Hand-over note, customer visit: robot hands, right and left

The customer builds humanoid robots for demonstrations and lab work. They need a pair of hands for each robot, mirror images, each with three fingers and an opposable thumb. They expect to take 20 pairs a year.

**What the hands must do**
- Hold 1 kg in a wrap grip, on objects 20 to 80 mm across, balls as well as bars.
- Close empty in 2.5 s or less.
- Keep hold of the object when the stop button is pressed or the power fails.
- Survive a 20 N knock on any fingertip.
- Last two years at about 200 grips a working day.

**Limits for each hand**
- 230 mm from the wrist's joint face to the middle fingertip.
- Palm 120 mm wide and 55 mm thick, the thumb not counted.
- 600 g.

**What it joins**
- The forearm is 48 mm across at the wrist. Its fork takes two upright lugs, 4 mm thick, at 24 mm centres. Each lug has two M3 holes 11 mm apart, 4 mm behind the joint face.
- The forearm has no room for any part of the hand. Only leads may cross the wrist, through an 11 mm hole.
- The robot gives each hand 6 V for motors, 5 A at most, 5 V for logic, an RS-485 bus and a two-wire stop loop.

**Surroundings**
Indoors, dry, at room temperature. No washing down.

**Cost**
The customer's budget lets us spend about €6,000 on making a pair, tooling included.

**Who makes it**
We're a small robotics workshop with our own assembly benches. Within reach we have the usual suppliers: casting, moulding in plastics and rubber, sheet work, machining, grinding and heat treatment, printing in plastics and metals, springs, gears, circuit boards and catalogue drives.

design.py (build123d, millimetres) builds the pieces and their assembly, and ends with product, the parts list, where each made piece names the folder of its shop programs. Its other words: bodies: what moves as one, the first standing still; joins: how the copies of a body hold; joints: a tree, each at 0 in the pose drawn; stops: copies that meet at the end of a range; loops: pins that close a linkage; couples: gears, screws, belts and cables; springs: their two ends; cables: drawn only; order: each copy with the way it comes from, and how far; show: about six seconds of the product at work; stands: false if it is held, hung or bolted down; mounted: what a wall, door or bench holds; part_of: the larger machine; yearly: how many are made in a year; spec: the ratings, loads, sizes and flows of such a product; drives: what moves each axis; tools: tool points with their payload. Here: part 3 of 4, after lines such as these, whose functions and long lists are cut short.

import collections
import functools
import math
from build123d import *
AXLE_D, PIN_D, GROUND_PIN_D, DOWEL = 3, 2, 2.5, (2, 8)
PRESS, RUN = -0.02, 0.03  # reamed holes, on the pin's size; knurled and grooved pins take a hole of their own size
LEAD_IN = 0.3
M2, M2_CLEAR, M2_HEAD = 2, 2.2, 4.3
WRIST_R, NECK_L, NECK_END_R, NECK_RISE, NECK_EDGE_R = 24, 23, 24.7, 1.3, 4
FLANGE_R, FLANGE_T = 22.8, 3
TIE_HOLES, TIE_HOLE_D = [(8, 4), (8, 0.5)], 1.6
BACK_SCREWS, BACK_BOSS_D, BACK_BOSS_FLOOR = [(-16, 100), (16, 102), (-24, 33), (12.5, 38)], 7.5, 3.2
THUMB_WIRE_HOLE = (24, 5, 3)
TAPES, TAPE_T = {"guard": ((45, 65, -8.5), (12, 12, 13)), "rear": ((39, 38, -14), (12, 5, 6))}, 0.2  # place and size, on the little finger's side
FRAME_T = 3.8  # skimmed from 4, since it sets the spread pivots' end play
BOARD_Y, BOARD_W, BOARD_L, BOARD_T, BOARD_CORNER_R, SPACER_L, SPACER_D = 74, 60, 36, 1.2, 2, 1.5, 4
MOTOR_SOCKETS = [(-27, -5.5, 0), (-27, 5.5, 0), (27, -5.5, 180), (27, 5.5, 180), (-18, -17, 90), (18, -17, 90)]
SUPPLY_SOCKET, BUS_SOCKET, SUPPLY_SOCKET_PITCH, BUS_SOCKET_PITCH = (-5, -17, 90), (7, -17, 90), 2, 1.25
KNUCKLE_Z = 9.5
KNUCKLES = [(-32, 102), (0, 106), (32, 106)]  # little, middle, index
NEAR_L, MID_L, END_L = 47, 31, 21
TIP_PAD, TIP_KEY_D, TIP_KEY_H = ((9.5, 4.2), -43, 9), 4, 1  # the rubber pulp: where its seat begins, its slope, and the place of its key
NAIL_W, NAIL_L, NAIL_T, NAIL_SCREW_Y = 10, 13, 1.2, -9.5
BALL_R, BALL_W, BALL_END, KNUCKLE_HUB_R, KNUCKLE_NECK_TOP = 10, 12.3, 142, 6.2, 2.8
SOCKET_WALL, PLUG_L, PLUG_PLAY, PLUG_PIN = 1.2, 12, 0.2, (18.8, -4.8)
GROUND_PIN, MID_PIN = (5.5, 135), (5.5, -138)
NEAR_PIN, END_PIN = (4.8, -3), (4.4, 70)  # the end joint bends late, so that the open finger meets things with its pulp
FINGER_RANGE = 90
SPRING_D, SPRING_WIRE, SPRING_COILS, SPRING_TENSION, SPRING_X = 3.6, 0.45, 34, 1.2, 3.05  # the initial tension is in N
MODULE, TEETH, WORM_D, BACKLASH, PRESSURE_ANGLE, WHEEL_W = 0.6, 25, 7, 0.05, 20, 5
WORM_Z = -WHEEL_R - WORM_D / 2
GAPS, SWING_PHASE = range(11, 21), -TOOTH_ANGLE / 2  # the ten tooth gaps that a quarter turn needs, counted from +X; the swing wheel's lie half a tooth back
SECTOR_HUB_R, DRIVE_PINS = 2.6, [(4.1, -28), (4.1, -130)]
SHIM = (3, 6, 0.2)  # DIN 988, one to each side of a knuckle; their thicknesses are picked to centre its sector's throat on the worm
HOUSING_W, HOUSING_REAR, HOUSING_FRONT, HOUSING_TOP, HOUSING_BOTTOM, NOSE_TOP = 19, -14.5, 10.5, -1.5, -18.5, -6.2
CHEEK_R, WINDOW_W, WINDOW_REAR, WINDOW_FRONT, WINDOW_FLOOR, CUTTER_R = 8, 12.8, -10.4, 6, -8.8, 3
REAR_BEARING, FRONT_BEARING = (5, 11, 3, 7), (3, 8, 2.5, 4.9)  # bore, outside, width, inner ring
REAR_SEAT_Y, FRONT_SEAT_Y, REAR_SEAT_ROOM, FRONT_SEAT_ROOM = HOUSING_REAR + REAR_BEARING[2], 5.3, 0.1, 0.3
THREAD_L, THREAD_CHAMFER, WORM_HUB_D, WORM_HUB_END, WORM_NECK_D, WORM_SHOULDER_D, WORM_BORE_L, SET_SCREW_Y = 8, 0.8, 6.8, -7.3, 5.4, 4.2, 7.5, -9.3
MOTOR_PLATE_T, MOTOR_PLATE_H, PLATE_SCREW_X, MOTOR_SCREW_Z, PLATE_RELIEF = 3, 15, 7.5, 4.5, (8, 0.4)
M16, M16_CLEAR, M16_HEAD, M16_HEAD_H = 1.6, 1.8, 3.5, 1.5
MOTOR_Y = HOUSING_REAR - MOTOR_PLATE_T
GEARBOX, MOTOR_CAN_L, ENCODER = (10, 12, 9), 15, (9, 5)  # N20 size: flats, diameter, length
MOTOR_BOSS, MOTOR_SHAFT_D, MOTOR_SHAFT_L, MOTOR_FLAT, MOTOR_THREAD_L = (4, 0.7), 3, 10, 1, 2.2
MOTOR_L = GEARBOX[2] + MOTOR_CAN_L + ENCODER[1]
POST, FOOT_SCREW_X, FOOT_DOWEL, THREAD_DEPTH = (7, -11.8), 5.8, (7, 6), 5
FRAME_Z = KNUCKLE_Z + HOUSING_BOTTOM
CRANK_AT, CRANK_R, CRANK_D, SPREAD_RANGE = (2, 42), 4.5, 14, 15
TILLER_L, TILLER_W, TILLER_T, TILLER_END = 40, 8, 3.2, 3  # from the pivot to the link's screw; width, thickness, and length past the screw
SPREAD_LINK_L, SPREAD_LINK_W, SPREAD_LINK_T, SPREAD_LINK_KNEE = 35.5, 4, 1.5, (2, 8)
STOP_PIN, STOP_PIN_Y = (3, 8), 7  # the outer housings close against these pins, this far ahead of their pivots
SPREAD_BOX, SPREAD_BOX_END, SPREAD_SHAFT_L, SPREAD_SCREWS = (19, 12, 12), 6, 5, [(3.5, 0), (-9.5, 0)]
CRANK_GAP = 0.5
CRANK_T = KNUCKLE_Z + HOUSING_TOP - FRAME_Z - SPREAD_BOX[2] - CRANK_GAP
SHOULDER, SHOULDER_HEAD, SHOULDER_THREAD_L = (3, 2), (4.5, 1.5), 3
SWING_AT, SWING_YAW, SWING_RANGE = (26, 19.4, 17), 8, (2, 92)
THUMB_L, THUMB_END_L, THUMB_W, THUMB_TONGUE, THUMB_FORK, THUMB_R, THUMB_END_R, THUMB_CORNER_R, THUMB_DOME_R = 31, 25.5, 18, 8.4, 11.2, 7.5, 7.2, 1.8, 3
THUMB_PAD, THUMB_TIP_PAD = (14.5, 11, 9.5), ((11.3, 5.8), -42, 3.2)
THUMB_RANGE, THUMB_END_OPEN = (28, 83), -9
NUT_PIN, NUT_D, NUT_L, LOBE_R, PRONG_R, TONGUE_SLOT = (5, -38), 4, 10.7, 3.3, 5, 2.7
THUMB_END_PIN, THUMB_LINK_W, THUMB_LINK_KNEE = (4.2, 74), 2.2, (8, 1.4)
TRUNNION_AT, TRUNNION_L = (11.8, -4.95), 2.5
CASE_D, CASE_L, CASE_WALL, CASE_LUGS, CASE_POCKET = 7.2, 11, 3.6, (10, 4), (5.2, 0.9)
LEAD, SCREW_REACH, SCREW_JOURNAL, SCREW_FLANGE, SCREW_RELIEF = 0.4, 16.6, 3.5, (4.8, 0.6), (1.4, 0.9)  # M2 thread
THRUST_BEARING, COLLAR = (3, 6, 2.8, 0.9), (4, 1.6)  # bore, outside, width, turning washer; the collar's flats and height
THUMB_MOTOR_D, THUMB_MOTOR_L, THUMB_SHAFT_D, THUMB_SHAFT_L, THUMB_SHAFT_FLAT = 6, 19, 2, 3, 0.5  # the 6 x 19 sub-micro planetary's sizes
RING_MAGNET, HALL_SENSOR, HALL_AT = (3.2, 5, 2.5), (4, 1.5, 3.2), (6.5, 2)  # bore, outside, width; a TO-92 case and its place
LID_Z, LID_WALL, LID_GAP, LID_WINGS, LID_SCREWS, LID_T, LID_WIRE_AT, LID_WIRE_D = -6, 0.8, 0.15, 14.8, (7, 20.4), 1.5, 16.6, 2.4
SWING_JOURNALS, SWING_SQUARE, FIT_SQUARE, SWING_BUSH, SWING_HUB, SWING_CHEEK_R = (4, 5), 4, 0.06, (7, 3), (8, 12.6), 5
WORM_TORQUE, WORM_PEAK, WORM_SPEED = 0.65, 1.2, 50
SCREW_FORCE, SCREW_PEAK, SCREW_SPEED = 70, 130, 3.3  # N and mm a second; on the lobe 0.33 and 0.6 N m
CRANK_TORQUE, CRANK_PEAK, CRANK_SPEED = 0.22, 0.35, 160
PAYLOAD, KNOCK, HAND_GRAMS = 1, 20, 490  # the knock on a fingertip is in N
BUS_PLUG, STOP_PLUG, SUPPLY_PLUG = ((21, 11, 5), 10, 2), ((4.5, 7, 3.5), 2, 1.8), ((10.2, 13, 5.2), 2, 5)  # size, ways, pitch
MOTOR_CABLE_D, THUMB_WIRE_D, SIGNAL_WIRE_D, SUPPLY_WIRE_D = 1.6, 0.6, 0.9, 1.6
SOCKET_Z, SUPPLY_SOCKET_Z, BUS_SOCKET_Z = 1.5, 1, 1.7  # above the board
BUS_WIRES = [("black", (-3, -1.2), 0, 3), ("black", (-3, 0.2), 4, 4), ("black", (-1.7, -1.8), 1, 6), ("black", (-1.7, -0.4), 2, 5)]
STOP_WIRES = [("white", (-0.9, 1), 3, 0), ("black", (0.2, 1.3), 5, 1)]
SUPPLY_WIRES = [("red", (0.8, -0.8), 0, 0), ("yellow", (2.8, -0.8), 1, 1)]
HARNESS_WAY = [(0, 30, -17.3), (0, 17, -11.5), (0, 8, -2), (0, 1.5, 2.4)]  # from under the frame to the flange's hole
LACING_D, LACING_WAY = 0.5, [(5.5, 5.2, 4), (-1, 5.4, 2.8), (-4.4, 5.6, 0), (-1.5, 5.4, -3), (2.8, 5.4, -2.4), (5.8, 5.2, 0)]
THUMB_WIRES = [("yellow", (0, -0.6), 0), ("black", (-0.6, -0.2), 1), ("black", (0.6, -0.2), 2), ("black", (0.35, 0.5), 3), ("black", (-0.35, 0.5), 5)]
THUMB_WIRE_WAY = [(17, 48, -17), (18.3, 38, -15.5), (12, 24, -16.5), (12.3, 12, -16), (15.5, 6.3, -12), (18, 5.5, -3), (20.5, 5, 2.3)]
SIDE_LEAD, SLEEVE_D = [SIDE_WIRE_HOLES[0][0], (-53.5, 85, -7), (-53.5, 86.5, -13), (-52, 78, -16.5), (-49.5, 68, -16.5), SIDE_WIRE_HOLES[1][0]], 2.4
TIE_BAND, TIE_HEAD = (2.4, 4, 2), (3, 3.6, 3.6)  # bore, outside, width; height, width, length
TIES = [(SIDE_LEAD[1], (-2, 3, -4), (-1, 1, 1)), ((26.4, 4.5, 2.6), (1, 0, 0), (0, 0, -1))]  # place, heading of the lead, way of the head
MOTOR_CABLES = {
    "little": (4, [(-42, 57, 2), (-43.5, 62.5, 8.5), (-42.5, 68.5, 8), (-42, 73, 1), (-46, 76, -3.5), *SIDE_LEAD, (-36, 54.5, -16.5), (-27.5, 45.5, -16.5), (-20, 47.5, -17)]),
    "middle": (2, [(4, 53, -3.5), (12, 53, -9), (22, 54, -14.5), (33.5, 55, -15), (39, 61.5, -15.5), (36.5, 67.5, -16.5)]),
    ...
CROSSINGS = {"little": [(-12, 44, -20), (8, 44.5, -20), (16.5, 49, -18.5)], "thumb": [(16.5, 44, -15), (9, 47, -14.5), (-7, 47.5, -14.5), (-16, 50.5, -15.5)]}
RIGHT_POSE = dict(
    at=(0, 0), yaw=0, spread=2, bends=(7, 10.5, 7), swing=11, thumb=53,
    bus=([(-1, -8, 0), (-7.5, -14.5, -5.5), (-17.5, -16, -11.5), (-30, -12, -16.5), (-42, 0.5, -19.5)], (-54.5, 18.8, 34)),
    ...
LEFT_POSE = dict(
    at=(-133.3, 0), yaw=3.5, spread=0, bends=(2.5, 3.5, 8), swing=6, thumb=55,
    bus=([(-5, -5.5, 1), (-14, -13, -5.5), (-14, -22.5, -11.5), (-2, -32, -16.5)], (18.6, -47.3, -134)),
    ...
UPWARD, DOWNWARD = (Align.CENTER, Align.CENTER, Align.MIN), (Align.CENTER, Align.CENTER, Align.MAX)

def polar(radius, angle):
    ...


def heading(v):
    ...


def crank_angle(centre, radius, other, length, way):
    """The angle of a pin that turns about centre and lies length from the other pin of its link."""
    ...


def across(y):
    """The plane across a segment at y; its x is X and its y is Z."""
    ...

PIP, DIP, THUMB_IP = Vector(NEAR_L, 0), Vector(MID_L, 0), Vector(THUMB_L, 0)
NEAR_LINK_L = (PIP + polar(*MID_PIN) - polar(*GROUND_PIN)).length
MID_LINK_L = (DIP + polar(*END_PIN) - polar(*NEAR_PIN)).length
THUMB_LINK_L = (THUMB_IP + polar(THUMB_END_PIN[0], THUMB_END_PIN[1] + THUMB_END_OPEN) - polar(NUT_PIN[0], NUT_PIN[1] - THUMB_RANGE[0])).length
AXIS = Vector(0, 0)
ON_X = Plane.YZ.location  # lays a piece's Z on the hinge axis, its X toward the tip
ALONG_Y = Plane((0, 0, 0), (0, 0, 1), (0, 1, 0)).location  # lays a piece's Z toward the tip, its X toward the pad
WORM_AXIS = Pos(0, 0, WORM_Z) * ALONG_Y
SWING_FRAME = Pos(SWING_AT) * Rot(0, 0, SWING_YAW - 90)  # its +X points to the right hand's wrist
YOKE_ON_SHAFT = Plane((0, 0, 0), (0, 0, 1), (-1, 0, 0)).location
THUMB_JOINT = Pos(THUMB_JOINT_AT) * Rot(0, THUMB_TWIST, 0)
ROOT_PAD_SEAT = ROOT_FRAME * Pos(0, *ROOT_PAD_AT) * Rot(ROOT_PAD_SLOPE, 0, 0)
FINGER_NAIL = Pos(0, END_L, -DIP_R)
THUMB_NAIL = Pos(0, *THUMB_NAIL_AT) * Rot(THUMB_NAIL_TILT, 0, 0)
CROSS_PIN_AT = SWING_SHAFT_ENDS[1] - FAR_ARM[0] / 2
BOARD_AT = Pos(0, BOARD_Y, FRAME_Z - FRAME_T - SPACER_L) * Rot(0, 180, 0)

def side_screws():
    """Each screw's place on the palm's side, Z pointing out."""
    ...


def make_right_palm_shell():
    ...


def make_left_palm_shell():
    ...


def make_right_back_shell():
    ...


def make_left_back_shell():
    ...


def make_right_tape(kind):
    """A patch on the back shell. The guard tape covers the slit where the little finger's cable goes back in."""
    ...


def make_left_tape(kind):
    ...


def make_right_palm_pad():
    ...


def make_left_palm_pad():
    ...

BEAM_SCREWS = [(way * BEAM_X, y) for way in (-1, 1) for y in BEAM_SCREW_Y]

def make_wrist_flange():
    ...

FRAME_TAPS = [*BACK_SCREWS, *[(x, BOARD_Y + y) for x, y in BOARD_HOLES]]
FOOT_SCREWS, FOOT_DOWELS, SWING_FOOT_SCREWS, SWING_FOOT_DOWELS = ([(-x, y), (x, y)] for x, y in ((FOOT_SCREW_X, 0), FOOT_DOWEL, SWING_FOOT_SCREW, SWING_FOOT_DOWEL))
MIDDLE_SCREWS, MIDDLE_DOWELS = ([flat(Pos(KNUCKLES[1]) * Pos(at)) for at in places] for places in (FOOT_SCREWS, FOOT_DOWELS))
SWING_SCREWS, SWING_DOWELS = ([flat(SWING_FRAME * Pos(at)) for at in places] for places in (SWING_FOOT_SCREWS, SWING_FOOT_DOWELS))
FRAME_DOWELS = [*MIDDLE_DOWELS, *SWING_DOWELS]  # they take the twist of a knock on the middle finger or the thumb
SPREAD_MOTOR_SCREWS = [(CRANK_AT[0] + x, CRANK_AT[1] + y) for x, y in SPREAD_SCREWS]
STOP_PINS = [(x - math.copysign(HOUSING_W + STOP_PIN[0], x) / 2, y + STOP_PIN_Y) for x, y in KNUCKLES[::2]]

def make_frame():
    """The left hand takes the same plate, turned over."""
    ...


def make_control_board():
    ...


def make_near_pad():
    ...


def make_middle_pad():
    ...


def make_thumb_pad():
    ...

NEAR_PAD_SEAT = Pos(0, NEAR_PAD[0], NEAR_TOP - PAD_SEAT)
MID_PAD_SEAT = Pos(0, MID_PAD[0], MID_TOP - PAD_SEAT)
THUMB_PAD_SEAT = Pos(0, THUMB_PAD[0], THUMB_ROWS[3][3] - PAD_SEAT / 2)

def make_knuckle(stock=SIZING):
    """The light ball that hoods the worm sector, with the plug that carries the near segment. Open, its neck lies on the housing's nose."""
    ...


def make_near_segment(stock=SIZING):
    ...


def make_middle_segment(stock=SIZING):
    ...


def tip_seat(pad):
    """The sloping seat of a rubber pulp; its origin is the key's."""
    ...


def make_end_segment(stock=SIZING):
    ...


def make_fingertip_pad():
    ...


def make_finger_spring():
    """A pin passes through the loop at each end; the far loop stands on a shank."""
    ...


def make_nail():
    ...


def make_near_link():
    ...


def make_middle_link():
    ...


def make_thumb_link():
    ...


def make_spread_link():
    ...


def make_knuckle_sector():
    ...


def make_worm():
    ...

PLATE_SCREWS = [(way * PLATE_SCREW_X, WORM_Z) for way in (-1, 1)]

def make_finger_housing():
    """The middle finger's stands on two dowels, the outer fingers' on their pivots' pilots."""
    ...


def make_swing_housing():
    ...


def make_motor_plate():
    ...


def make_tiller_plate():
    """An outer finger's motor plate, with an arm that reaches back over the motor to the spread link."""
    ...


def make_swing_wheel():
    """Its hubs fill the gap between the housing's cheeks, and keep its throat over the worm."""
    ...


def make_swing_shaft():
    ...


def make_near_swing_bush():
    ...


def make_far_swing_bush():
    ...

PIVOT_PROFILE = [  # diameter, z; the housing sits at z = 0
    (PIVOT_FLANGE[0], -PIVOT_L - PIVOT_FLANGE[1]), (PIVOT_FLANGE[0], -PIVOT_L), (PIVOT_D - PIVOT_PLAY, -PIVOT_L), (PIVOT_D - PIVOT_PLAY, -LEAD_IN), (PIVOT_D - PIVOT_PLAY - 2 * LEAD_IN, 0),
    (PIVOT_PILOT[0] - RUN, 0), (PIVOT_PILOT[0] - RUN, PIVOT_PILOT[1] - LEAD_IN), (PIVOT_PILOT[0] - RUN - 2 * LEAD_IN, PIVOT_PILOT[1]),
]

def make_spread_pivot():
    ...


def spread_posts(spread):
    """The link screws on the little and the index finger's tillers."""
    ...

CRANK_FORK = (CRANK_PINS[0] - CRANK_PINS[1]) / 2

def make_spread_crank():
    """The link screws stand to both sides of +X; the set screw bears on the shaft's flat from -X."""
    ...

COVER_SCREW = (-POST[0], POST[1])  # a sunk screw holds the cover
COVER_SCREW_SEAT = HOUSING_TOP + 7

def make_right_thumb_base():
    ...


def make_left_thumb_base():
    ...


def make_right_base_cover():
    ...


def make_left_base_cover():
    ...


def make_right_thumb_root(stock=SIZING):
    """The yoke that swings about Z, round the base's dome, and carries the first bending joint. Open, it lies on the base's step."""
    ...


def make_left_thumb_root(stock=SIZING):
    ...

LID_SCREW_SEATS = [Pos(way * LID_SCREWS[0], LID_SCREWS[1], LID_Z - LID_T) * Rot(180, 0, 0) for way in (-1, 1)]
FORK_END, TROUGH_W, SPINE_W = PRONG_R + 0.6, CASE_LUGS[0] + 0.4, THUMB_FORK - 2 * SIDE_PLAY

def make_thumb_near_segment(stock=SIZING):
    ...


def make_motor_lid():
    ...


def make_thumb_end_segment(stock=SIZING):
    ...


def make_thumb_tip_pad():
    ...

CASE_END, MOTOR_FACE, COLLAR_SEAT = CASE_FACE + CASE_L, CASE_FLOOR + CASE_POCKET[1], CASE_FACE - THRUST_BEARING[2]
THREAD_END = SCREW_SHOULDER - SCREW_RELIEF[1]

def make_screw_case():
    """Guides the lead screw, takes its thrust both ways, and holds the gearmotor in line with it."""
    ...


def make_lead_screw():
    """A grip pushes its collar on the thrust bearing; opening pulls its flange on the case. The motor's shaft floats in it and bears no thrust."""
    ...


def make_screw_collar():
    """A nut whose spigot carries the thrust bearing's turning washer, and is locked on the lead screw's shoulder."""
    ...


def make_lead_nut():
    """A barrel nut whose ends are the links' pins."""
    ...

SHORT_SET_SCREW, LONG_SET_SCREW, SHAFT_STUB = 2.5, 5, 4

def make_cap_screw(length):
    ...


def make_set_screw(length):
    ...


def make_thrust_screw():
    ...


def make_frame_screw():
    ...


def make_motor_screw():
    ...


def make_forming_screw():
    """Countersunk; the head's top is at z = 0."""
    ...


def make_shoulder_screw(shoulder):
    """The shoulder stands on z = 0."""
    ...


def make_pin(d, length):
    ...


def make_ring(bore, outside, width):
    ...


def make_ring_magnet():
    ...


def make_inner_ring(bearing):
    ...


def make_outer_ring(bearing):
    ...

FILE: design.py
def motor_and_encoder(plane):
    """Adds an N20 motor's can and its encoder, back from the plane."""
    flats, d, _ = GEARBOX
    with BuildSketch(plane) as can:
        Circle(d / 2)
        Rectangle(d, flats, mode=Mode.INTERSECT)
    extrude(can.sketch, -MOTOR_CAN_L)
    with Locations(plane.offset(-MOTOR_CAN_L)):
        Cylinder(ENCODER[0] / 2, ENCODER[1], align=DOWNWARD)
    with Locations(plane.offset(-MOTOR_CAN_L - 1)):
        Box(d, flats, 1, align=DOWNWARD)


def make_gearmotor():
    with BuildPart() as case:
        Box(GEARBOX[1], GEARBOX[0], GEARBOX[2], align=DOWNWARD)
        Cylinder(MOTOR_BOSS[0] / 2, MOTOR_BOSS[1], align=UPWARD)
        motor_and_encoder(Plane.XY.offset(-GEARBOX[2]))
        Hole((MOTOR_SHAFT_D + RUN) / 2, SHAFT_STUB)
        with Locations((-MOTOR_SCREW_Z, 0), (MOTOR_SCREW_Z, 0)):
            Hole(M16 / 2, MOTOR_THREAD_L)
    return case.part


def make_motor_shaft(d, length, flat_from, flat=MOTOR_FLAT):
    with BuildPart() as shaft:
        with Locations((0, 0, -SHAFT_STUB)):
            Cylinder(d / 2, length + SHAFT_STUB, align=UPWARD)
        chamfer(shaft.edges().sort_by(Axis.Z)[-1], d / 10)
        with Locations((flat, 0, flat_from)):
            Box(d, d, length, align=(Align.MIN, Align.CENTER, Align.MIN), mode=Mode.SUBTRACT)
    return shaft.part


def make_spread_motor():
    """A right-angle worm gearmotor: the shaft stands on the box's top, at z = 0, and the motor lies toward -X."""
    length, width, height = SPREAD_BOX
    with BuildPart() as case:
        with Locations((SPREAD_BOX_END, 0, 0)):
            Box(length, width, height, align=(Align.MAX, Align.CENTER, Align.MAX))
        motor_and_encoder(Plane((SPREAD_BOX_END - length, 0, -height / 2), (0, 1, 0), (1, 0, 0)))
        Hole((MOTOR_SHAFT_D + RUN) / 2, SHAFT_STUB)
        with Locations(*[(x, y, -height) for x, y in SPREAD_SCREWS]):
            Cylinder(M2 / 2, THREAD_DEPTH, align=UPWARD, mode=Mode.SUBTRACT)
    return case.part


def make_thumb_motor():
    with BuildPart() as case:
        Cylinder(THUMB_MOTOR_D / 2, THUMB_MOTOR_L, align=DOWNWARD)
        Hole((THUMB_SHAFT_D + RUN) / 2, SHAFT_STUB)
    return case.part


def make_hall_sensor():
    """It faces -Y; its leads leave downward."""
    with BuildPart() as sensor:
        Box(*HALL_SENSOR)
        chamfer(sensor.edges().filter_by(Axis.Z).group_by(Axis.Y)[0], HALL_SENSOR[1] / 2)
    return sensor.part


def make_cable_tie():
    """Pulled tight about Z and cut off; its head stands toward +X."""
    band = make_ring(*TIE_BAND)
    with BuildPart() as tie:
        with Locations((TIE_BAND[0] / 2 + LEAD_IN, 0)):
            Box(*TIE_HEAD, align=(Align.MIN, Align.CENTER, Align.CENTER))
        fillet(tie.edges(), 2 * LEAD_IN)
        with Locations((0, 0, -TIE_BAND[2] / 2)):
            add(band)
    return tie.part


def make_plug(size, ways, pitch):
    """A crimp housing; its wires come in from -Y."""
    width, length, height = size
    with BuildPart() as plug:
        Box(*size, align=(Align.CENTER, Align.MIN, Align.MIN))
        fillet(plug.edges().filter_by(Axis.Y), 0.4)
        for y in (0, length):
            with BuildSketch(across(y)):
                with Locations((0, height / 2)), GridLocations(pitch, 1, ways, 1):
                    Rectangle(0.7 * pitch, height / 2)
            extrude(amount=1.5, both=True, mode=Mode.SUBTRACT)
    return plug.part


# ---- Layout ----
PLACES = collections.defaultdict(list)
BODIES, JOINS, JOINTS, STOPS, LOOPS, COUPLES, SPRINGS = {"palms": []}, [], [], [], [], [], []
DRIVES, TOOLS, LOADS, ORDER, CABLES = [], [], [], [], []
FRONT, BACK, UP, DOWN, SIDE = (0, 1, 0), (0, -1, 0), (0, 0, 1), (0, 0, -1), (1, 0, 0)
TURN_OVER = Rot(180, 0, 0)
ENCODER_END = 1.5
ENCODER_AT = Pos(0, MOTOR_Y - MOTOR_L + ENCODER_END, WORM_Z)


def numbers(v):
    return [round(n, 5) for n in v]


def direction(place, way):
    return numbers((place * Pos(way)).position - place.position)


def handed(place, side):
    """A frame as it is (side 1), or mirrored in YZ (side -1)."""
    plane, flip = Plane(place), lambda v: Vector(side * v.X, v.Y, v.Z)
    return Plane(flip(plane.origin), flip(plane.x_dir) * side, flip(plane.z_dir)).location


class Hand:

    def __init__(self, name, side, at, yaw, spread, bends, swing, thumb, bus, stop, supply, loops):
        self.name, self.side, self.spread, self.bends, self.swing, self.thumb = name, side, spread, bends, swing, thumb
        self.bus, self.stop, self.supply, self.loops, self.steps = bus, stop, supply, loops, []
        self.origin = Pos(*at, WRIST_R) * Rot(0, 0, yaw)

    def frame(self, place=Location()):
        """A frame of the right hand, or its mirror image in the left."""
        return self.origin * handed(place, self.side)

    def way(self, points, body="palms", place=Location()):
        """Points of a cable, given for the right hand."""
        return [(body, self.frame(place * Pos(point)).position) for point in points]

    def along(self, at, z, angle):
        """A level frame whose X has that heading."""
        return self.frame(Pos(at.X, at.Y, z) * Rot(0, 0, angle - 90)) * Rot(0, 0, 90)


def copy(piece, body, place):
    PLACES[piece].append(place)
    BODIES.setdefault(body, []).append(f"{piece}-{len(PLACES[piece])}")
    return BODIES[body][-1]


def step(steps, copies, place, way=UP, travel=25, **more):
    steps.append({"put": copies, "from": direction(place, way), "travel": travel, **more})


def fit(steps, piece, body, *places, way=UP, travel=25):
    """Enters copies of a piece, and the step that puts them in from that way of their own."""
    copies = [copy(piece, body, place) for place in places]
    step(steps, copies, places[0], way, travel)
    return copies[0] if len(copies) == 1 else copies


def fit_group(steps, name, inner, place, way, travel, **more):
    ORDER.append({"group": name, "steps": inner})
    step(steps, ["@" + name], place, way, travel, **more)


def fit_pin(steps, size, body, frame, at, *hosts):
    """Presses a pin into its hosts, along the frame's X."""
    pin = fit(steps, "Pin {}x{}".format(*size), body, frame * Pos(0, at.X, at.Y) * ON_X * Pos(0, 0, -size[1] / 2))
    JOINS.extend([pin, host, "press"] for host in hosts)  # of two hosts, a knurl or grooves grip one and the other fits size for size


def fit_pad(steps, piece, body, seat, host):
    JOINS.append([fit(steps, piece, body, seat, travel=10), host, "glue"])


def fit_tip(steps, piece, body, pulp, nail, host, knock):
    """A last segment's pulp and nail. Each digit is rated for a third of the payload on its pulp."""
    fit_pad(steps, piece, body, pulp, host)
    fit(steps, "Nail", body, nail, way=DOWN, travel=10)
    fit(steps, "Forming screw", body, nail * Pos(0, NAIL_SCREW_Y, -NAIL_T) * TURN_OVER)
    TOOLS.append({"on": host, "at": numbers(pulp.position), "payload_kg": round(PAYLOAD / 3, 3)})
    LOADS.append({"on": host, "newtons": KNOCK, "way": knock, "at": numbers(pulp.position)})


def fit_bearing(steps, name, fixed, turning, place, way):
    rings = [copy(f"{name} outer ring", fixed, place), copy(f"{name} inner ring", turning, place)]
    step(steps, rings, place, way, 30)
    return rings


def hinge(name, on, moves, place, axis=SIDE, span=None, posed=0):
    JOINTS.append({"name": name, "type": "hinge", "on": on, "moves": moves, "at": numbers(place.position), "axis": direction(place, axis)})
    if span:
        JOINTS[-1]["range"] = [round(end - posed, 2) for end in span]


def stop(joint, at, *between):
    STOPS.append({"joint": joint, "at": round(at, 2), "between": list(between)})


def follow(centre, pin, other, length, way):
    """How far a link turns the segment that carries this pin."""
    return (crank_angle(centre, pin[0], other, length, way) - pin[1] + 180) % 360 - 180


def turned_pin(pin, angle):
    return polar(pin[0], pin[1] + angle)


def fit_link(steps, piece, name, frame, ends, bodies, x=0, way=SIDE, travel=50):
    """A crossed link between two pins: hinged on the first body, closing its loop on the second."""
    start, end = (frame * Pos(x, at.X, at.Y) for at in ends)
    hinge(name, bodies[0], name, start)
    LOOPS.append({"between": [name, bodies[1]], "at": numbers(end.position), "axis": direction(frame, SIDE)})
    return fit(steps, piece, name, start * Rot(heading(ends[1] - ends[0]), 0, 0) * ON_X, way=way, travel=travel)


def cable(d, colour, stops):
    """A cable through (body, point) stops. The first and the last only set its heading at the ends."""
    chords = [(b - a).normalized() for (_, a), (_, b) in zip(stops, stops[1:])]
    headings = [chords[0], *[(a + b).normalized() for a, b in zip(chords[1:-2], chords[2:-1])], chords[-1]]
    CABLES.append({"d": d, "finish": f"{colour} plastic", "through": [[body, numbers(at), numbers(way)] for (body, at), way in zip(stops[1:], headings)]})


def into(mouth):
    """A cable's last stops: into a mouth that faces its -Y."""
    return [("palms", (mouth * Pos(0, y)).position) for y in (0, 1)]

def socket(hand, place, along=0, height=SOCKET_Z):
    x, y, angle = place
    return hand.origin * BOARD_AT * Pos(x, y, BOARD_T + height) * Rot(0, 0, angle - 90) * Pos(along, 0)


def motor_socket(hand, number):
    """The board is not mirrored. At its sides each hand takes the nearer socket; the two at the rear are the same in both."""
    x, y, angle = MOTOR_SOCKETS[number]
    return (-x, y, 180 - angle) if hand.side > 0 and angle != 90 else (x, y, angle)


def board_way(hand, name, way):
    """A cable's way to the board, which in the right hand may end by crossing under the frame."""
    return way[:-1] + CROSSINGS[name] if hand.side > 0 and name in CROSSINGS else way


def motor_cable(hand, name, body, encoder, out):
    """From a motor's encoder, which it leaves that way, to the board."""
    number, way = MOTOR_CABLES[name]
    cable(MOTOR_CABLE_D, "black", hand.way([(0, 0, 0), out], body, encoder) + hand.way(board_way(hand, name, way)) + into(socket(hand, motor_socket(hand, number))))


def thumb_wires(hand, root_at):
    """From the board out of the wrist, in a slack loop to the yoke, and along the thumb's underside to its motor and its sensor."""
    near_at, near = root_at * THUMB_JOINT * Rot(hand.thumb, 0, 0), f"{hand.name} thumb near"
    for k, ((colour, (a, b), way), loop) in enumerate(zip(THUMB_WIRES, hand.loops)):
        stops = into(socket(hand, motor_socket(hand, 5), way - 2.5))[::-1]
        stops += hand.way([*board_way(hand, "thumb", THUMB_WIRE_WAY[::-1])[::-1], THUMB_WIRE_HOLE], place=Pos(0, a, b)) + hand.way(loop)
        stops += hand.way([(-13, 13, -4), (-11.8, 17.5, 2), (-15.2, 25, 10)], f"{hand.name} thumb root", root_at * Pos(a, 0, b))
        stops += hand.way([(-11.4, 4, 0), (-12, 12.5, -4.5)], near, near_at * Pos(a, 0, b))
        stops += hand.way([(-THUMB_W / 2, 0, 0), (-TROUGH_W / 2 - 1, 0, 0)], near, near_at * Pos(0, LID_WIRE_AT - a, LID_Z + b))
        if k < 2:
            inside = [(-4.3, 18.2, -5.3), (-3.8, 21.5, -5.3), (-3.7, 32.3, -5.4), (-2.4, 33.9, -5.4), (0, 33.5, -5.4)]
            stops += hand.way(inside, near, near_at * Pos(0, 0, 0.8 * k - 0.3))
        else:
            inside = [(-4.4, 16.5, -3.5), (-2.6, 14, -0.9), (-0.8, 10, -0.6), (0, HALL_AT[0] + 0.4, 0), (0, HALL_AT[0], HALL_AT[1])]
            stops += hand.way(inside, near, near_at * Pos(0.4 * (k - 3), 0.5 * (k - 3)))
        cable(THUMB_WIRE_D, colour, stops)


def harness(hand):
    first, second = ([(x, y, z) for y in (-1, 0, FLANGE_T)] for x, z in TIE_HOLES)
    cable(LACING_D, "black", [("palms", (hand.origin * Pos(point)).position) for point in first + LACING_WAY + second[::-1]])
    little = MOTOR_CABLES["little"][1]
    start = little.index(SIDE_LEAD[0])
    cable(SLEEVE_D, "black", hand.way(little[start - 1:start + len(SIDE_LEAD) + 1]))
    for at, lead, head in TIES:
        lead, head = Vector(lead).normalized(), Vector(head)
        fit(ORDER, "Cable tie", "palms", hand.frame(Plane(at, lead.cross(head).normalized(), lead).location) * Rot(0, 0, -90), way=SIDE, travel=10)
    for piece, (size, ways, pitch), (way, (x, y, angle)), wires, d, place, board_ways, board_pitch, height in (
        ("Bus plug", BUS_PLUG, hand.bus, BUS_WIRES, SIGNAL_WIRE_D, BUS_SOCKET, 6, BUS_SOCKET_PITCH, BUS_SOCKET_Z),
        ("Stop plug", STOP_PLUG, hand.stop, STOP_WIRES, SIGNAL_WIRE_D, BUS_SOCKET, 6, BUS_SOCKET_PITCH, BUS_SOCKET_Z),
        ("Supply plug", SUPPLY_PLUG, hand.supply, SUPPLY_WIRES, SUPPLY_WIRE_D, SUPPLY_SOCKET, 2, SUPPLY_SOCKET_PITCH, SUPPLY_SOCKET_Z),
    ):
        plug = hand.frame(Pos(x, y, -WRIST_R) * Rot(0, 0, angle))
        fit(ORDER, piece, "palms", plug)
        for colour, (dx, dz), socket_way, plug_way in wires:
            start = into(socket(hand, place, (socket_way - (board_ways - 1) / 2) * board_pitch, height))[::-1]
            middle = [(body, at + Vector(dx, 0, dz)) for body, at in hand.way(HARNESS_WAY + way)]
            cable(d, colour, start + middle + into(plug * Pos(((ways - 1) / 2 - plug_way) * -pitch, 1.5, size[2] / 2)))


def worm_drive(name, piece, plate, body, frame, angle):
    """A housing, and a cartridge of gearmotor, bearings and worm that two screws free. Gives its steps of assembly, the housing and the worm.
    Both bearings are pressed on the bare worm, by their inner rings. It then slides on the motor's shaft until the rear one lies on the plate."""
    rotor, axis, spindle, cartridge, steps = f"{name} worm", frame * WORM_AXIS, [], [], []
    spun, face = axis * Rot(0, 0, 90 - TEETH * angle), Pos(0, 0, MOTOR_Y)
    worm = fit(spindle, "Worm", rotor, spun)
    rear = fit_bearing(spindle, "Rear bearing", body, rotor, axis * Pos(0, 0, HOUSING_REAR), DOWN)
    front = fit_bearing(spindle, "Front bearing", body, rotor, axis * Pos(0, 0, FRONT_SEAT_Y), UP)
    motor = [copy("Gearmotor", body, axis * face), copy("Gearmotor shaft", rotor, spun * face)]
    cartridge.append({"put": motor})
    fit(cartridge, plate, body, axis * face, travel=40)
    fit(cartridge, "Motor screw", body, *[axis * face * Pos(way * MOTOR_SCREW_Z, 0, MOTOR_PLATE_T - M16_HEAD_H) for way in (-1, 1)])
    fit_group(cartridge, f"{name} spindle", spindle, axis, UP, 25)
    fit(cartridge, "Short set screw", rotor, spun * Pos(MOTOR_FLAT + SHORT_SET_SCREW, 0, SET_SCREW_Y) * Rot(0, 90, 0))
    block = fit(steps, piece, body, frame)
    fit_group(steps, f"{name} cartridge", cartridge, frame, BACK, 30)
    fit(steps, "Screw M2x6", body, *[frame * Location(across(MOTOR_Y)) * Pos(at) for at in PLATE_SCREWS], travel=40)
    fit(steps, "Thrust screw", body, axis * Pos(0, 0, HOUSING_FRONT), travel=10)
    JOINS.extend([rings[1], worm, "press"] for rings in (rear, front))
    hinge(rotor, body, rotor, axis, UP)
    DRIVES.append({"joint": name, "by": motor, "rated": WORM_TORQUE, "peak": WORM_PEAK, "speed": WORM_SPEED})
    return steps, block, worm


def finger_angles(bend):
    """The middle and the end joint's angles at this bend of the knuckle."""
    middle = follow(PIP, MID_PIN, turned_pin(GROUND_PIN, -bend), NEAR_LINK_L, 1)
    return middle, follow(DIP, END_PIN, turned_pin(NEAR_PIN, -middle), MID_LINK_L, -1)


def thumb_end_angle(bend):
    return follow(THUMB_IP, THUMB_END_PIN, turned_pin(NUT_PIN, -bend), THUMB_LINK_L, -1)


def screw_line(bend):
    """From the nut to the trunnions, in the thumb's near segment."""
    return Vector(TRUNNION_AT) - turned_pin(NUT_PIN, -bend)


def finger(name, plate, root, frame, bend):
    """A finger on its worm drive, as one module. Gives its steps of assembly."""
    near, middle, end, joint = f"{name} near", f"{name} middle", f"{name} end", f"{name} knuckle"
    angles, shut = finger_angles(bend), finger_angles(FINGER_RANGE)
    near_at = frame * Rot(bend, 0, 0)
    middle_at = near_at * Pos(0, NEAR_L) * Rot(angles[0], 0, 0)
    end_at = middle_at * Pos(0, MID_L) * Rot(angles[1], 0, 0)
    module, block, worm = worm_drive(joint, "Finger housing", plate, root, frame, bend)
    hinge(joint, root, near, frame, SIDE, (0, FINGER_RANGE), bend)
    hinge(f"{name} middle joint", near, middle, middle_at, SIDE, (0, shut[0]), angles[0])
    hinge(f"{name} end joint", middle, end, end_at, SIDE, (0, shut[1]), angles[1])
    steps = []
    ball = fit(steps, "Knuckle", near, near_at)
    hooks = Vector(PLUG_PIN), PIP + turned_pin(MID_PIN, angles[0])
    span, wrap = hooks[1] - hooks[0], PIN_D + SPRING_WIRE
    coil = near_at * Pos(SPRING_X, *PLUG_PIN) * Rot(heading(span), 0, 0) * ALONG_Y * Pos(0, 0, -wrap / 2)
    ends = [[body, numbers((coil * Pos(0, 0, z)).position)] for body, z in ((near, 0), (middle, span.length + wrap))]
    SPRINGS.append({"copy": fit(steps, "Finger spring", near, coil, travel=40), "from": ends[0], "to": ends[1]})
    first = fit(steps, "Near segment", near, near_at, way=FRONT, travel=35)  # over the spring
    JOINS.append([ball, first, "glue"])
    fit_pin(steps, (PIN_D, 18), near, near_at, hooks[0], ball, first)
    fit_link(steps, "Near link", f"{name} near link", near_at, (turned_pin(GROUND_PIN, -bend), hooks[1]), (root, middle), travel=60)
    wheel = fit(steps, "Knuckle sector", near, near_at * ON_X, way=polar(1, BALL_END + 80))
    for pin in DRIVE_PINS:
        fit_pin(steps, (PIN_D, 12), near, near_at, polar(*pin), ball, wheel)
    ends = turned_pin(NEAR_PIN, -angles[0]), DIP + turned_pin(END_PIN, angles[1])
    fit_link(steps, "Middle link", f"{name} middle link", middle_at, ends, (near, end))
    fit_pin(steps, (PIN_D, 10), near, near_at, PIP + polar(*NEAR_PIN), first)
    second = fit(steps, "Middle segment", middle, middle_at, way=(0, *tuple(ends[1] - ends[0])[:2]), travel=45)
    fit_pin(steps, (AXLE_D, 16), middle, middle_at, AXIS, second)
    fit_pin(steps, (PIN_D, 16), middle, middle_at, polar(*MID_PIN), second)
    third = fit(steps, "End segment", end, end_at, way=FRONT)
    fit_pin(steps, (AXLE_D, 16), end, end_at, AXIS, third)
    fit_pin(steps, (PIN_D, 16), end, end_at, polar(*END_PIN), third)
    fit_pad(steps, "Near pad", near, near_at * NEAR_PAD_SEAT, first)
    fit_pad(steps, "Middle pad", middle, middle_at * MID_PAD_SEAT, second)
    fit_tip(steps, "Fingertip pad", end, end_at * tip_seat(TIP_PAD), end_at * FINGER_NAIL, third, direction(end_at, DOWN))
    fit_group(module, name, steps, frame, UP, 25)
    for way in (-1, 1):
        fit(module, "Shim", root, frame * Pos(way * (BALL_W + WINDOW_W) / 4, 0) * ON_X * Pos(0, 0, -SHIM[2] / 2), way=polar(1, 90))
    fit_pin(module, (AXLE_D, 18), root, frame, AXIS, block)
    fit_pin(module, (GROUND_PIN_D, 18), root, frame, polar(*GROUND_PIN), block)
    COUPLES.append({"follows": f"{joint} worm", "drive": joint, "ratio": -TEETH, "between": [worm, wheel]})
    stop(joint, -bend, ball, block)
    return module, block


def spread_angles(spread):
    """The crank's heading and the little finger's spread, at this spread of the index finger."""
    crank = crank_angle(Vector(CRANK_AT), CRANK_R, spread_posts((0, spread))[1], SPREAD_LINK_L, 1) + CRANK_FORK
    return crank, follow(Vector(KNUCKLES[0]), (TILLER_L, -90), Vector(CRANK_AT) + polar(CRANK_R, crank + CRANK_FORK), SPREAD_LINK_L, -1)


def fingers(hand, under, plate):
    """The three finger modules on the frame, and the drive that spreads the outer two."""
    (crank, little), wide, rotor = spread_angles(hand.spread), spread_angles(SPREAD_RANGE), f"{hand.name} spread crank"
    roots = []
    for kind, (x, y), spread, most, bend in zip(("little", "middle", "index"), KNUCKLES, (little, 0, hand.spread), (wide[1], 0, SPREAD_RANGE), hand.bends):
        name, outward = f"{hand.name} {kind}", -math.copysign(1, x)
        place = Pos(x, y, KNUCKLE_Z) * Rot(0, 0, outward * spread)
        root, frame = f"{name} root" if x else "palms", hand.frame(place)
        motor_cable(hand, kind, root, place * ENCODER_AT, (-outward * ENCODER[0] / 2, 0, 0) if x else (0, -ENCODER_END, 0))
        module, block = finger(name, "Tiller plate" if x else "Motor plate", root, frame, bend)
        if x:
            pin = fit(hand.steps, "Pin {}x{}".format(*STOP_PIN), "palms", hand.frame(Pos(*STOP_PINS[len(roots)], FRAME_Z - FRAME_T)))
            JOINS.append([pin, plate, "press"])
            stop(f"{name} spread", -spread, block, pin)
        fit_group(hand.steps, f"{name} module", module, frame, UP, 40)
        seat = frame * Pos(0, 0, HOUSING_BOTTOM)
        if x:
            hinge(f"{name} spread", "palms", root, seat, (0, 0, outward * hand.side), (0, most), spread)
            fit(hand.steps, "Spread pivot", root, seat, way=DOWN)
            fit(hand.steps, "Screw M2x10", root, *[seat * Pos(*at, PIVOT_PROFILE[0][1]) * TURN_OVER for at in FOOT_SCREWS])
            roots.append(root)
        else:
            fit(hand.steps, "Screw M2x8", root, *under(MIDDLE_SCREWS))
    steps, centre, top, deck = hand.steps, Vector(CRANK_AT), FRAME_Z + SPREAD_BOX[2], KNUCKLE_Z + HOUSING_TOP
    motor = [copy("Spread gearmotor", "palms", hand.along(centre, top, 0)), copy("Spread gearmotor shaft", rotor, hand.along(centre, top, crank + 180))]
    step(steps, motor, hand.origin)
    motor_cable(hand, "spread", "palms", Pos(centre.X + SPREAD_BOX_END - SPREAD_BOX[0] - MOTOR_CAN_L, centre.Y, top - SPREAD_BOX[2] / 2), (-ENCODER[1], 0, 0))
    fit(steps, "Screw M2x8", "palms", *under(SPREAD_MOTOR_SCREWS))
    crank_at = hand.along(centre, top + CRANK_GAP, crank)
    fit(steps, "Spread crank", rotor, crank_at)
    fit(steps, "Long set screw", rotor, crank_at * Pos(-MOTOR_FLAT - LONG_SET_SCREW, 0, CRANK_T / 2) * Rot(0, -90, 0), travel=10)
    hinge(rotor, "palms", rotor, crank_at, (0, 0, hand.side), (spread_angles(0)[0], wide[0]), crank)
    for root, post, way in zip(roots, spread_posts((little, hand.spread)), (1, -1)):
        pin, bar = centre + polar(CRANK_R, crank + way * CRANK_FORK), root.replace("root", "spread link")
        ends = [hand.frame(Pos(at.X, at.Y, deck)) for at in (pin, post)]
        fit(steps, "Spread link", bar, hand.along(pin, deck + SHOULDER[1] / 2, heading(post - pin)) * Rot(90 - 90 * hand.side, 0, 0), way=(0, 0, hand.side))
        step(steps, [copy("Link screw", body, at) for body, at in zip((rotor, root), ends)], hand.origin)
        hinge(bar, rotor, bar, ends[0] * Pos(0, 0, SHOULDER[1] / 2), UP)
        LOOPS.append({"between": [bar, root], "at": numbers((ends[1] * Pos(0, 0, SHOULDER[1] / 2)).position), "axis": list(UP)})
    DRIVES.append({"joint": rotor, "by": motor, "rated": CRANK_TORQUE, "peak": CRANK_PEAK, "speed": CRANK_SPEED})


def lead_screw(name, near, frame, stroke):
    """The thumb's actuator, in a frame on its trunnions. Gives its steps of assembly and the screw."""
    case, rotor, axis, steps = f"{name} screw case", f"{name} screw", frame * ALONG_Y, []
    hinge(case, near, case, frame)
    hinge(rotor, case, rotor, axis, UP)
    block = fit(steps, "Screw case", case, axis)
    spindle = fit(steps, "Lead screw", rotor, axis)
    seat = axis * Pos(0, 0, COLLAR_SEAT)
    step(steps, [copy("Thrust bearing fixed washer", case, seat * Pos(0, 0, THRUST_BEARING[3])), copy("Thrust bearing turning washer", rotor, seat)], axis, DOWN)
    fit(steps, "Screw collar", rotor, seat, way=DOWN)
    face = axis * Pos(0, 0, MOTOR_FACE) * TURN_OVER
    motor = [copy("Thumb gearmotor", case, face), copy("Thumb gearmotor shaft", rotor, face)]
    step(steps, motor, axis)
    JOINS.append([motor[0], block, "glue"])
    JOINTS.append({"name": f"{name} stroke", "type": "slide", "on": case, "moves": f"{name} nut", "at": numbers(axis.position), "axis": direction(axis, DOWN), "range": stroke})
    DRIVES.append({"joint": f"{name} stroke", "by": motor, "rated": SCREW_FORCE, "peak": SCREW_PEAK, "speed": SCREW_SPEED})
    return steps, spindle


def thumb(hand, root_at, root):
    """The thumb from its yoke to its nail. Gives its steps of assembly and the yoke."""
    name, bend, angle, line = f"{hand.name} thumb", hand.thumb, thumb_end_angle(hand.thumb), screw_line(hand.thumb)
    near, end, nut = f"{name} near", f"{name} end", f"{name} nut"
    joint_at = hand.frame(root_at * THUMB_JOINT)
    near_at = joint_at * Rot(bend, 0, 0)
    end_at, case_at = near_at * Pos(0, THUMB_L) * Rot(angle, 0, 0), near_at * Pos(0, *TRUNNION_AT) * Rot(heading(line), 0, 0)
    nut_at = case_at * Pos(0, -line.length)
    hinge(f"{name} bend", root, near, joint_at, SIDE, THUMB_RANGE, bend)
    hinge(f"{name} end joint", near, end, end_at, SIDE, [thumb_end_angle(a) for a in THUMB_RANGE], angle)
    actuator, spindle = lead_screw(name, near, case_at, [round(screw_line(a).length - line.length, 2) for a in THUMB_RANGE])
    LOOPS.append({"between": [nut, root], "at": numbers(nut_at.position), "axis": direction(joint_at, SIDE)})
    steps = []
    yoke = fit(steps, f"{hand.name.title()} thumb root", root, hand.frame(root_at))
    JOINS.append([fit(steps, "Ring magnet", root, joint_at * ON_X * Pos(0, 0, -RING_MAGNET[2] / 2), way=polar(1, NUT_PIN[1])), yoke, "glue"])
    barrel_nut = fit(steps, "Lead nut", nut, nut_at * ON_X)
    fit_group(steps, f"{name} actuator", actuator, case_at, FRONT, 15)
    ends, segment = (turned_pin(NUT_PIN, -bend), THUMB_IP + turned_pin(THUMB_END_PIN, angle)), []
    for k, way in enumerate((-1, 1), 1):
        fit_link(steps, "Thumb link", f"{name} link {k}", near_at, ends, (nut, end), way * (THUMB_TONGUE + NUT_L) / 4, (0, 0, way), 5)
    first = fit(segment, "Thumb near segment", near, near_at)
    JOINS.append([fit(segment, "Hall sensor", near, near_at * Pos(0, *HALL_AT), way=DOWN), first, "glue"])
    fit_group(steps, f"{near} segment", segment, near_at, (0, *tuple(ends[1] - ends[0])[:2]), 45)
    fit_pin(steps, (AXLE_D, THUMB_W), near, near_at, AXIS, first)
    for way in (-1, 1):
        fit(steps, "Trunnion screw", f"{name} screw case", case_at * Pos(way * CASE_LUGS[0] / 2, 0) * Rot(0, 90 * way, 0))
    fit(steps, "Motor lid", near, near_at, way=DOWN)
    fit(steps, "Forming screw", near, *[near_at * seat for seat in LID_SCREW_SEATS])
    second = fit(steps, "Thumb end segment", end, end_at, way=FRONT)
    fit_pin(steps, (AXLE_D, THUMB_W), end, end_at, AXIS, second)
    fit_pin(steps, (PIN_D, THUMB_W), end, end_at, polar(*THUMB_END_PIN), second)
    fit_pad(steps, "Thumb pad", root, hand.frame(root_at * ROOT_PAD_SEAT), yoke)
    fit_pad(steps, "Thumb pad", near, near_at * THUMB_PAD_SEAT, first)
    fit_tip(steps, "Thumb tip pad", end, end_at * tip_seat(THUMB_TIP_PAD), end_at * THUMB_NAIL, second, direction(end_at, DOWN))
    COUPLES.append({"follows": f"{name} screw", "drive": f"{name} stroke", "ratio": 360 / LEAD, "between": [spindle, barrel_nut]})
    return steps, yoke


def lay_out(hand):
    """One hand, in its order of assembly."""
    steps, which, at = hand.steps, hand.name.title(), hand.origin
    under = lambda places, drop=0: [hand.frame(Pos(x, y, FRAME_Z - FRAME_T - drop)) * TURN_OVER for x, y in places]
    flange = fit(steps, "Wrist flange", "palms", at)
    plate = fit(steps, "Frame", "palms", at * Pos(0, 0, FRAME_Z - FRAME_T / 2) * Rot(0, 90 - 90 * hand.side, 0), way=FRONT, travel=30)
    fit(steps, "Frame screw", "palms", *under(BEAM_SCREWS))
    dowels = fit(steps, "Pin {}x{}".format(*DOWEL), "palms", *[hand.frame(Pos(*at, FRAME_Z - FRAME_T)) for at in FRAME_DOWELS])
    JOINS.extend([dowel, plate, "press"] for dowel in dowels)
    fingers(hand, under, plate)
    joint, root, frame = f"{hand.name} thumb swing", f"{hand.name} thumb root", hand.frame(SWING_FRAME)
    module, block, worm = worm_drive(joint, "Swing housing", "Motor plate", "palms", frame, hand.swing + SWING_PHASE)
    for piece, turn in (("Near swing bush", 90 - 90 * hand.side), ("Far swing bush", 90 + 90 * hand.side)):
        bush = fit(module, piece, "palms", frame * Rot(0, 0, turn) * ON_X * Pos(0, 0, HOUSING_W / 2 - SWING_BUSH[1]), travel=10)
        JOINS.append([bush, block, "press"])
    fit_group(steps, f"{joint} module", module, frame, UP, 45)
    fit(steps, "Screw M2x8", "palms", *under(SWING_SCREWS))
    fit(steps, "Spacer", "palms", *under(FRAME_TAPS[len(BACK_SCREWS):]))
    fit(steps, "Control board", "palms", at * BOARD_AT)
    fit(steps, "Screw M2x6", "palms", *under(FRAME_TAPS[len(BACK_SCREWS):], SPACER_L + BOARD_T))
    swung = frame * Rot(hand.swing, 0, 0) * Rot(0, 0, 90 - 90 * hand.side)  # its X points to the wrist in either hand
    wheel = fit(steps, "Swing wheel", root, frame * Rot(hand.swing, 0, 0) * ON_X, way=polar(1, 90 - hand.swing))
    base = fit(steps, f"{which} thumb base", "palms", frame, travel=40)
    root_at = SWING_FRAME * Rot(hand.swing, 0, 0) * YOKE_ON_SHAFT
    inner, yoke = thumb(hand, root_at, root)
    fit_group(steps, f"{hand.name} thumb", inner, frame * Rot(hand.swing, 0, 0), FRONT, 30)
    shaft = fit(steps, "Swing shaft", root, swung * YOKE_ON_SHAFT, travel=35)
    fit_pin(steps, (PIN_D, 12), root, swung * YOKE_ON_SHAFT, Vector(0, CROSS_PIN_AT), yoke, shaft)
    fit(steps, f"{which} base cover", "palms", frame)
    fit(steps, "Screw M2x10", "palms", hand.frame(SWING_FRAME * Pos(*COVER_SCREW, COVER_SCREW_SEAT)))
    shell = fit(steps, f"{which} palm shell", "palms", at, travel=70)
    back = fit(steps, f"{which} back shell", "palms", at, way=DOWN, travel=50)  # all leads are plugged in by now
    JOINS.extend([fit(steps, f"{which} {kind} tape", "palms", at, way=(-hand.side, 0, 0), travel=10), back, "glue"] for kind in TAPES)
    fit(steps, "Screw M2x6", "palms", *under(BACK_SCREWS, BACK_BOSS_FLOOR))
    for place in side_screws():
        fit(steps, "Forming screw", "palms", hand.frame(place))
    fit_pad(steps, f"{which} palm pad", "palms", at, shell)
    hinge(joint, "palms", root, frame, SIDE, SWING_RANGE, hand.swing)
    COUPLES.append({"follows": f"{joint} worm", "drive": joint, "ratio": -TEETH, "between": [worm, wheel]})
    stop(joint, SWING_RANGE[0] - hand.swing, yoke, base)
    motor_cable(hand, "swing", "palms", SWING_FRAME * ENCODER_AT, (-ENCODER[0] / 2, 0, 0))
    thumb_wires(hand, root_at)
    fit_group(ORDER, f"{hand.name} hand", steps, at, UP, 80)
    harness(hand)
    return flange


HANDS = [Hand("right", 1, **RIGHT_POSE), Hand("left", -1, **LEFT_POSE)]
FLANGES = [lay_out(hand) for hand in HANDS]


def copies(name, piece):
    return [place * piece for place in PLACES[name]]


if __name__ == "__main__":
    assembly = Compound(children=[
        *copies("Wrist flange", make_wrist_flange()),  # Wrist flange
        *copies("Frame", make_frame()),  # Frame
        *copies("Right palm shell", make_right_palm_shell()),  # Right palm shell
        *copies("Left palm shell", make_left_palm_shell()),  # Left palm shell
        *copies("Right back shell", make_right_back_shell()),  # Right back shell
        *copies("Left back shell", make_left_back_shell()),  # Left back shell
        *copies("Right palm pad", make_right_palm_pad()),  # Right palm pad
        *copies("Left palm pad", make_left_palm_pad()),  # Left palm pad
        *copies("Control board", make_control_board()),  # Control board
        *copies("Finger housing", make_finger_housing()),  # Finger housing
        *copies("Swing housing", make_swing_housing()),  # Swing housing
        *copies("Motor plate", make_motor_plate()),  # Motor plate
        *copies("Tiller plate", make_tiller_plate()),  # Tiller plate
        *copies("Worm", make_worm()),  # Worm
        *copies("Knuckle sector", make_knuckle_sector()),  # Knuckle sector
        *copies("Knuckle", make_knuckle()),  # Knuckle
        *copies("Near segment", make_near_segment()),  # Near segment
        *copies("Middle segment", make_middle_segment()),  # Middle segment
        *copies("End segment", make_end_segment()),  # End segment
        *copies("Fingertip pad", make_fingertip_pad()),  # Fingertip pad
        *copies("Finger spring", make_finger_spring()),  # Finger spring
        *copies("Nail", make_nail()),  # Nail
        *copies("Near link", make_near_link()),  # Near link
        *copies("Middle link", make_middle_link()),  # Middle link
        *copies("Near pad", make_near_pad()),  # Near pad
        *copies("Middle pad", make_middle_pad()),  # Middle pad
        *copies("Spread pivot", make_spread_pivot()),  # Spread pivot
        *copies("Spread crank", make_spread_crank()),  # Spread crank
        *copies("Spread link", make_spread_link()),  # Spread link
        *copies("Swing wheel", make_swing_wheel()),  # Swing wheel
        *copies("Swing shaft", make_swing_shaft()),  # Swing shaft
        *copies("Near swing bush", make_near_swing_bush()),  # Near swing bush
        *copies("Far swing bush", make_far_swing_bush()),  # Far swing bush
        *copies("Right thumb base", make_right_thumb_base()),  # Right thumb base
        *copies("Left thumb base", make_left_thumb_base()),  # Left thumb base
        *copies("Right base cover", make_right_base_cover()),  # Right base cover
        *copies("Left base cover", make_left_base_cover()),  # Left base cover
        *copies("Right thumb root", make_right_thumb_root()),  # Right thumb root
        *copies("Left thumb root", make_left_thumb_root()),  # Left thumb root
        *copies("Screw case", make_screw_case()),  # Screw case
        *copies("Lead screw", make_lead_screw()),  # Lead screw
        *copies("Screw collar", make_screw_collar()),  # Screw collar
        *copies("Lead nut", make_lead_nut()),  # Lead nut
        *copies("Thumb near segment", make_thumb_near_segment()),  # Thumb near segment
        *copies("Motor lid", make_motor_lid()),  # Motor lid

        *copies("Thumb end segment", make_thumb_end_segment()),  # Thumb end segment
        *copies("Thumb link", make_thumb_link()),  # Thumb link
        *copies("Thumb pad", make_thumb_pad()),  # Thumb pad
        *copies("Thumb tip pad", make_thumb_tip_pad()),  # Thumb tip pad
        *copies("Gearmotor", make_gearmotor()),  # Gearmotor
        *copies("Gearmotor shaft", make_motor_shaft(MOTOR_SHAFT_D, MOTOR_SHAFT_L, 2)),  # Gearmotor shaft
        *copies("Spread gearmotor", make_spread_motor()),  # Spread gearmotor
        *copies("Spread gearmotor shaft", make_motor_shaft(MOTOR_SHAFT_D, SPREAD_SHAFT_L, CRANK_GAP)),  # Spread gearmotor shaft
        *copies("Thumb gearmotor", make_thumb_motor()),  # Thumb gearmotor
        *copies("Thumb gearmotor shaft", make_motor_shaft(THUMB_SHAFT_D, THUMB_SHAFT_L, 0.1, THUMB_SHAFT_FLAT)),  # Thumb gearmotor shaft
        *copies("Thrust bearing fixed washer", make_ring(THRUST_BEARING[0] + 0.2, THRUST_BEARING[1], THRUST_BEARING[2] - THRUST_BEARING[3])),  # Thrust bearing fixed washer
        *copies("Thrust bearing turning washer", make_ring(THRUST_BEARING[0], THRUST_BEARING[1] - 0.2, THRUST_BEARING[3])),  # Thrust bearing turning washer
        *copies("Ring magnet", make_ring_magnet()),  # Ring magnet
        *copies("Hall sensor", make_hall_sensor()),  # Hall sensor
        *copies("Rear bearing outer ring", make_outer_ring(REAR_BEARING)),  # Rear bearing outer ring
        *copies("Rear bearing inner ring", make_inner_ring(REAR_BEARING)),  # Rear bearing inner ring
        *copies("Front bearing outer ring", make_outer_ring(FRONT_BEARING)),  # Front bearing outer ring
        *copies("Front bearing inner ring", make_inner_ring(FRONT_BEARING)),  # Front bearing inner ring
        *copies("Screw M2x6", make_cap_screw(6)),  # Screw M2x6
        *copies("Screw M2x8", make_cap_screw(8)),  # Screw M2x8
        *copies("Screw M2x10", make_cap_screw(10)),  # Screw M2x10
        *copies("Frame screw", make_frame_screw()),  # Frame screw
        *copies("Motor screw", make_motor_screw()),  # Motor screw
        *copies("Forming screw", make_forming_screw()),  # Forming screw
        *copies("Link screw", make_shoulder_screw(SHOULDER[1])),  # Link screw
        *copies("Trunnion screw", make_shoulder_screw(TRUNNION_L)),  # Trunnion screw
        *copies("Short set screw", make_set_screw(SHORT_SET_SCREW)),  # Short set screw
        *copies("Long set screw", make_set_screw(LONG_SET_SCREW)),  # Long set screw
        *copies("Thrust screw", make_thrust_screw()),  # Thrust screw
        *copies("Shim", make_ring(*SHIM)),  # Shim
        *copies("Spacer", make_ring(M2_CLEAR, SPACER_D, SPACER_L)),  # Spacer
        *copies("Right guard tape", make_right_tape("guard")),  # Right guard tape
        *copies("Left guard tape", make_left_tape("guard")),  # Left guard tape
        *copies("Right rear tape", make_right_tape("rear")),  # Right rear tape
        *copies("Left rear tape", make_left_tape("rear")),  # Left rear tape
        *copies("Cable tie", make_cable_tie()),  # Cable tie
        *copies("Bus plug", make_plug(*BUS_PLUG)),  # Bus plug
        *copies("Stop plug", make_plug(*STOP_PLUG)),  # Stop plug
        *copies("Supply plug", make_plug(*SUPPLY_PLUG)),  # Supply plug
        *copies("Pin 3x18", make_pin(3, 18)),  # Pin 3x18
        *copies("Pin 3x16", make_pin(3, 16)),  # Pin 3x16
        *copies("Pin 2.5x18", make_pin(2.5, 18)),  # Pin 2.5x18
        *copies("Pin 2x18", make_pin(2, 18)),  # Pin 2x18
        *copies("Pin 2x16", make_pin(2, 16)),  # Pin 2x16
        *copies("Pin 2x12", make_pin(2, 12)),  # Pin 2x12
        *copies("Pin 2x10", make_pin(2, 10)),  # Pin 2x10
        *copies("Pin 3x8", make_pin(*STOP_PIN)),  # Pin 3x8
        *copies("Pin 2x8", make_pin(*DOWEL)),  # Pin 2x8
    ])

GREY, DARK, LIGHT, RUBBER = "#9b9ca0 plastic", "#4b4b4f plastic", "#d6d3ca plastic", "#47484e rubber"
ALUMINIUM, BRONZE, STEEL, STAINLESS = "aluminium 6061-T6", "phosphor bronze", "alloy steel 42CrMo4", "stainless spring steel 301"
MADE = [  # material, finish, pieces
    ("PA12", GREY, [f"{hand} {piece}" for hand in ("Right", "Left") for piece in ("palm shell", "back shell", "thumb base", "base cover")] + ["Nail"]),
    ("PA12", DARK, ["Near segment", "Middle segment", "End segment", "Thumb near segment", "Motor lid", "Thumb end segment"]),
    ("PA12", "#606165 plastic", ["Right thumb root", "Left thumb root"]),
    ("PA12", LIGHT, ["Knuckle"]),
    ("rubber NBR", RUBBER, ["Right palm pad", "Left palm pad", "Near pad", "Middle pad", "Thumb pad", "Fingertip pad", "Thumb tip pad"]),
    (ALUMINIUM, "#9b9ca0 paint", ["Wrist flange"]),
    (ALUMINIUM, "#6c6d70 anodised", ["Finger housing"]),
    (ALUMINIUM, "#c8c9cc anodised", ["Frame"]),
    (ALUMINIUM, "aluminium", ["Swing housing", "Motor plate", "Tiller plate", "Spread crank"]),
    (BRONZE, "bronze", ["Knuckle sector", "Swing wheel", "Spread pivot", "Near swing bush", "Far swing bush", "Screw case", "Lead nut"]),
    ("case-hardening steel 16MnCr5", "steel", ["Worm"]),
    (STEEL, "steel", ["Lead screw"]),
    (STEEL, "blackened steel", ["Swing shaft"]),
    ("brass C360", "brass", ["Screw collar"]),
    ("spring steel", "steel", ["Finger spring"]),
    (STAINLESS, "stainless steel", ["Near link", "Middle link", "Thumb link", "Spread link"]),
    ("FR4", "green", ["Control board"]),
]
N20 = "N20 gear motor 6 V 150:1, 210 rpm, 0.06 N m, with magnetic encoder"
SPREAD_MOTOR = "N20 right-angle worm gear motor 6 V, 27 rpm, 0.22 N m, with magnetic encoder"
THUMB_MOTOR = "sub-micro planetary gear motor 6 x 19, 6 V 136:1, 500 rpm, 0.012 N m"
THRUST_BALLS = "grooved thrust ball bearing F3-6M, 3 x 6 x 2.8"
REAR_BALLS, FRONT_BALLS = "angular contact ball bearing 718/5 AC, 25 degrees, 5 x 11 x 3", "ball bearing MR83 open, 3 x 8 x 2.5"


def thread(male, d, pitch, start, end):
    return {"male": male, "d": d, "pitch": pitch, "from": list(start), "to": list(end)}


def steel_pin(d, length, name):
    return {"bought": name.format(d, length), "material": "steel", "finish": "blackened steel", "grams": round(d * d * length / 162, 2)}


PLANNED = {
    "Lead screw": {"threads": [thread(True, M2, LEAD, (0, 0, -SCREW_REACH), (0, 0, THREAD_END))]},
    "Screw collar": {"threads": [thread(False, M2, LEAD, (0, 0, -COLLAR[1]), (0, 0, THRUST_BEARING[3]))]},
    "Lead nut": {"threads": [thread(False, M2, LEAD, (-NUT_D / 2, 0, 0), (NUT_D / 2, 0, 0))]},
}
BOUGHT = {
    "Gearmotor": {"bought": N20, "material": "steel", "finish": "steel", "grams": 10.5, "threads": [thread(False, M16, 0.35, (way * MOTOR_SCREW_Z, 0, 0), (way * MOTOR_SCREW_Z, 0, -MOTOR_THREAD_L)) for way in (-1, 1)]},
    "Gearmotor shaft": {"bought": N20, "material": "steel", "finish": "steel", "grams": 0.7},
    "Spread gearmotor": {"bought": SPREAD_MOTOR, "material": "steel", "finish": "steel", "grams": 16, "threads": [thread(False, M2, 0.4, (x, y, -SPREAD_BOX[2]), (x, y, THREAD_DEPTH - SPREAD_BOX[2])) for x, y in SPREAD_SCREWS]},
    "Spread gearmotor shaft": {"bought": SPREAD_MOTOR, "material": "steel", "finish": "steel", "grams": 0.5},
    "Thumb gearmotor": {"bought": THUMB_MOTOR, "material": "steel", "finish": "steel", "grams": 1.2},
    "Thumb gearmotor shaft": {"bought": THUMB_MOTOR, "material": "steel", "finish": "steel", "grams": 0.05},
    "Thrust bearing fixed washer": {"bought": THRUST_BALLS, "material": "steel", "finish": "steel", "grams": 0.2},
    "Thrust bearing turning washer": {"bought": THRUST_BALLS, "material": "steel", "finish": "steel", "grams": 0.1},
    "Ring magnet": {"bought": "NdFeB ring magnet 5 x 3.2 x 2.5, magnetised across, with a flat on its south pole", "material": "steel", "finish": "nickel", "grams": 0.22},
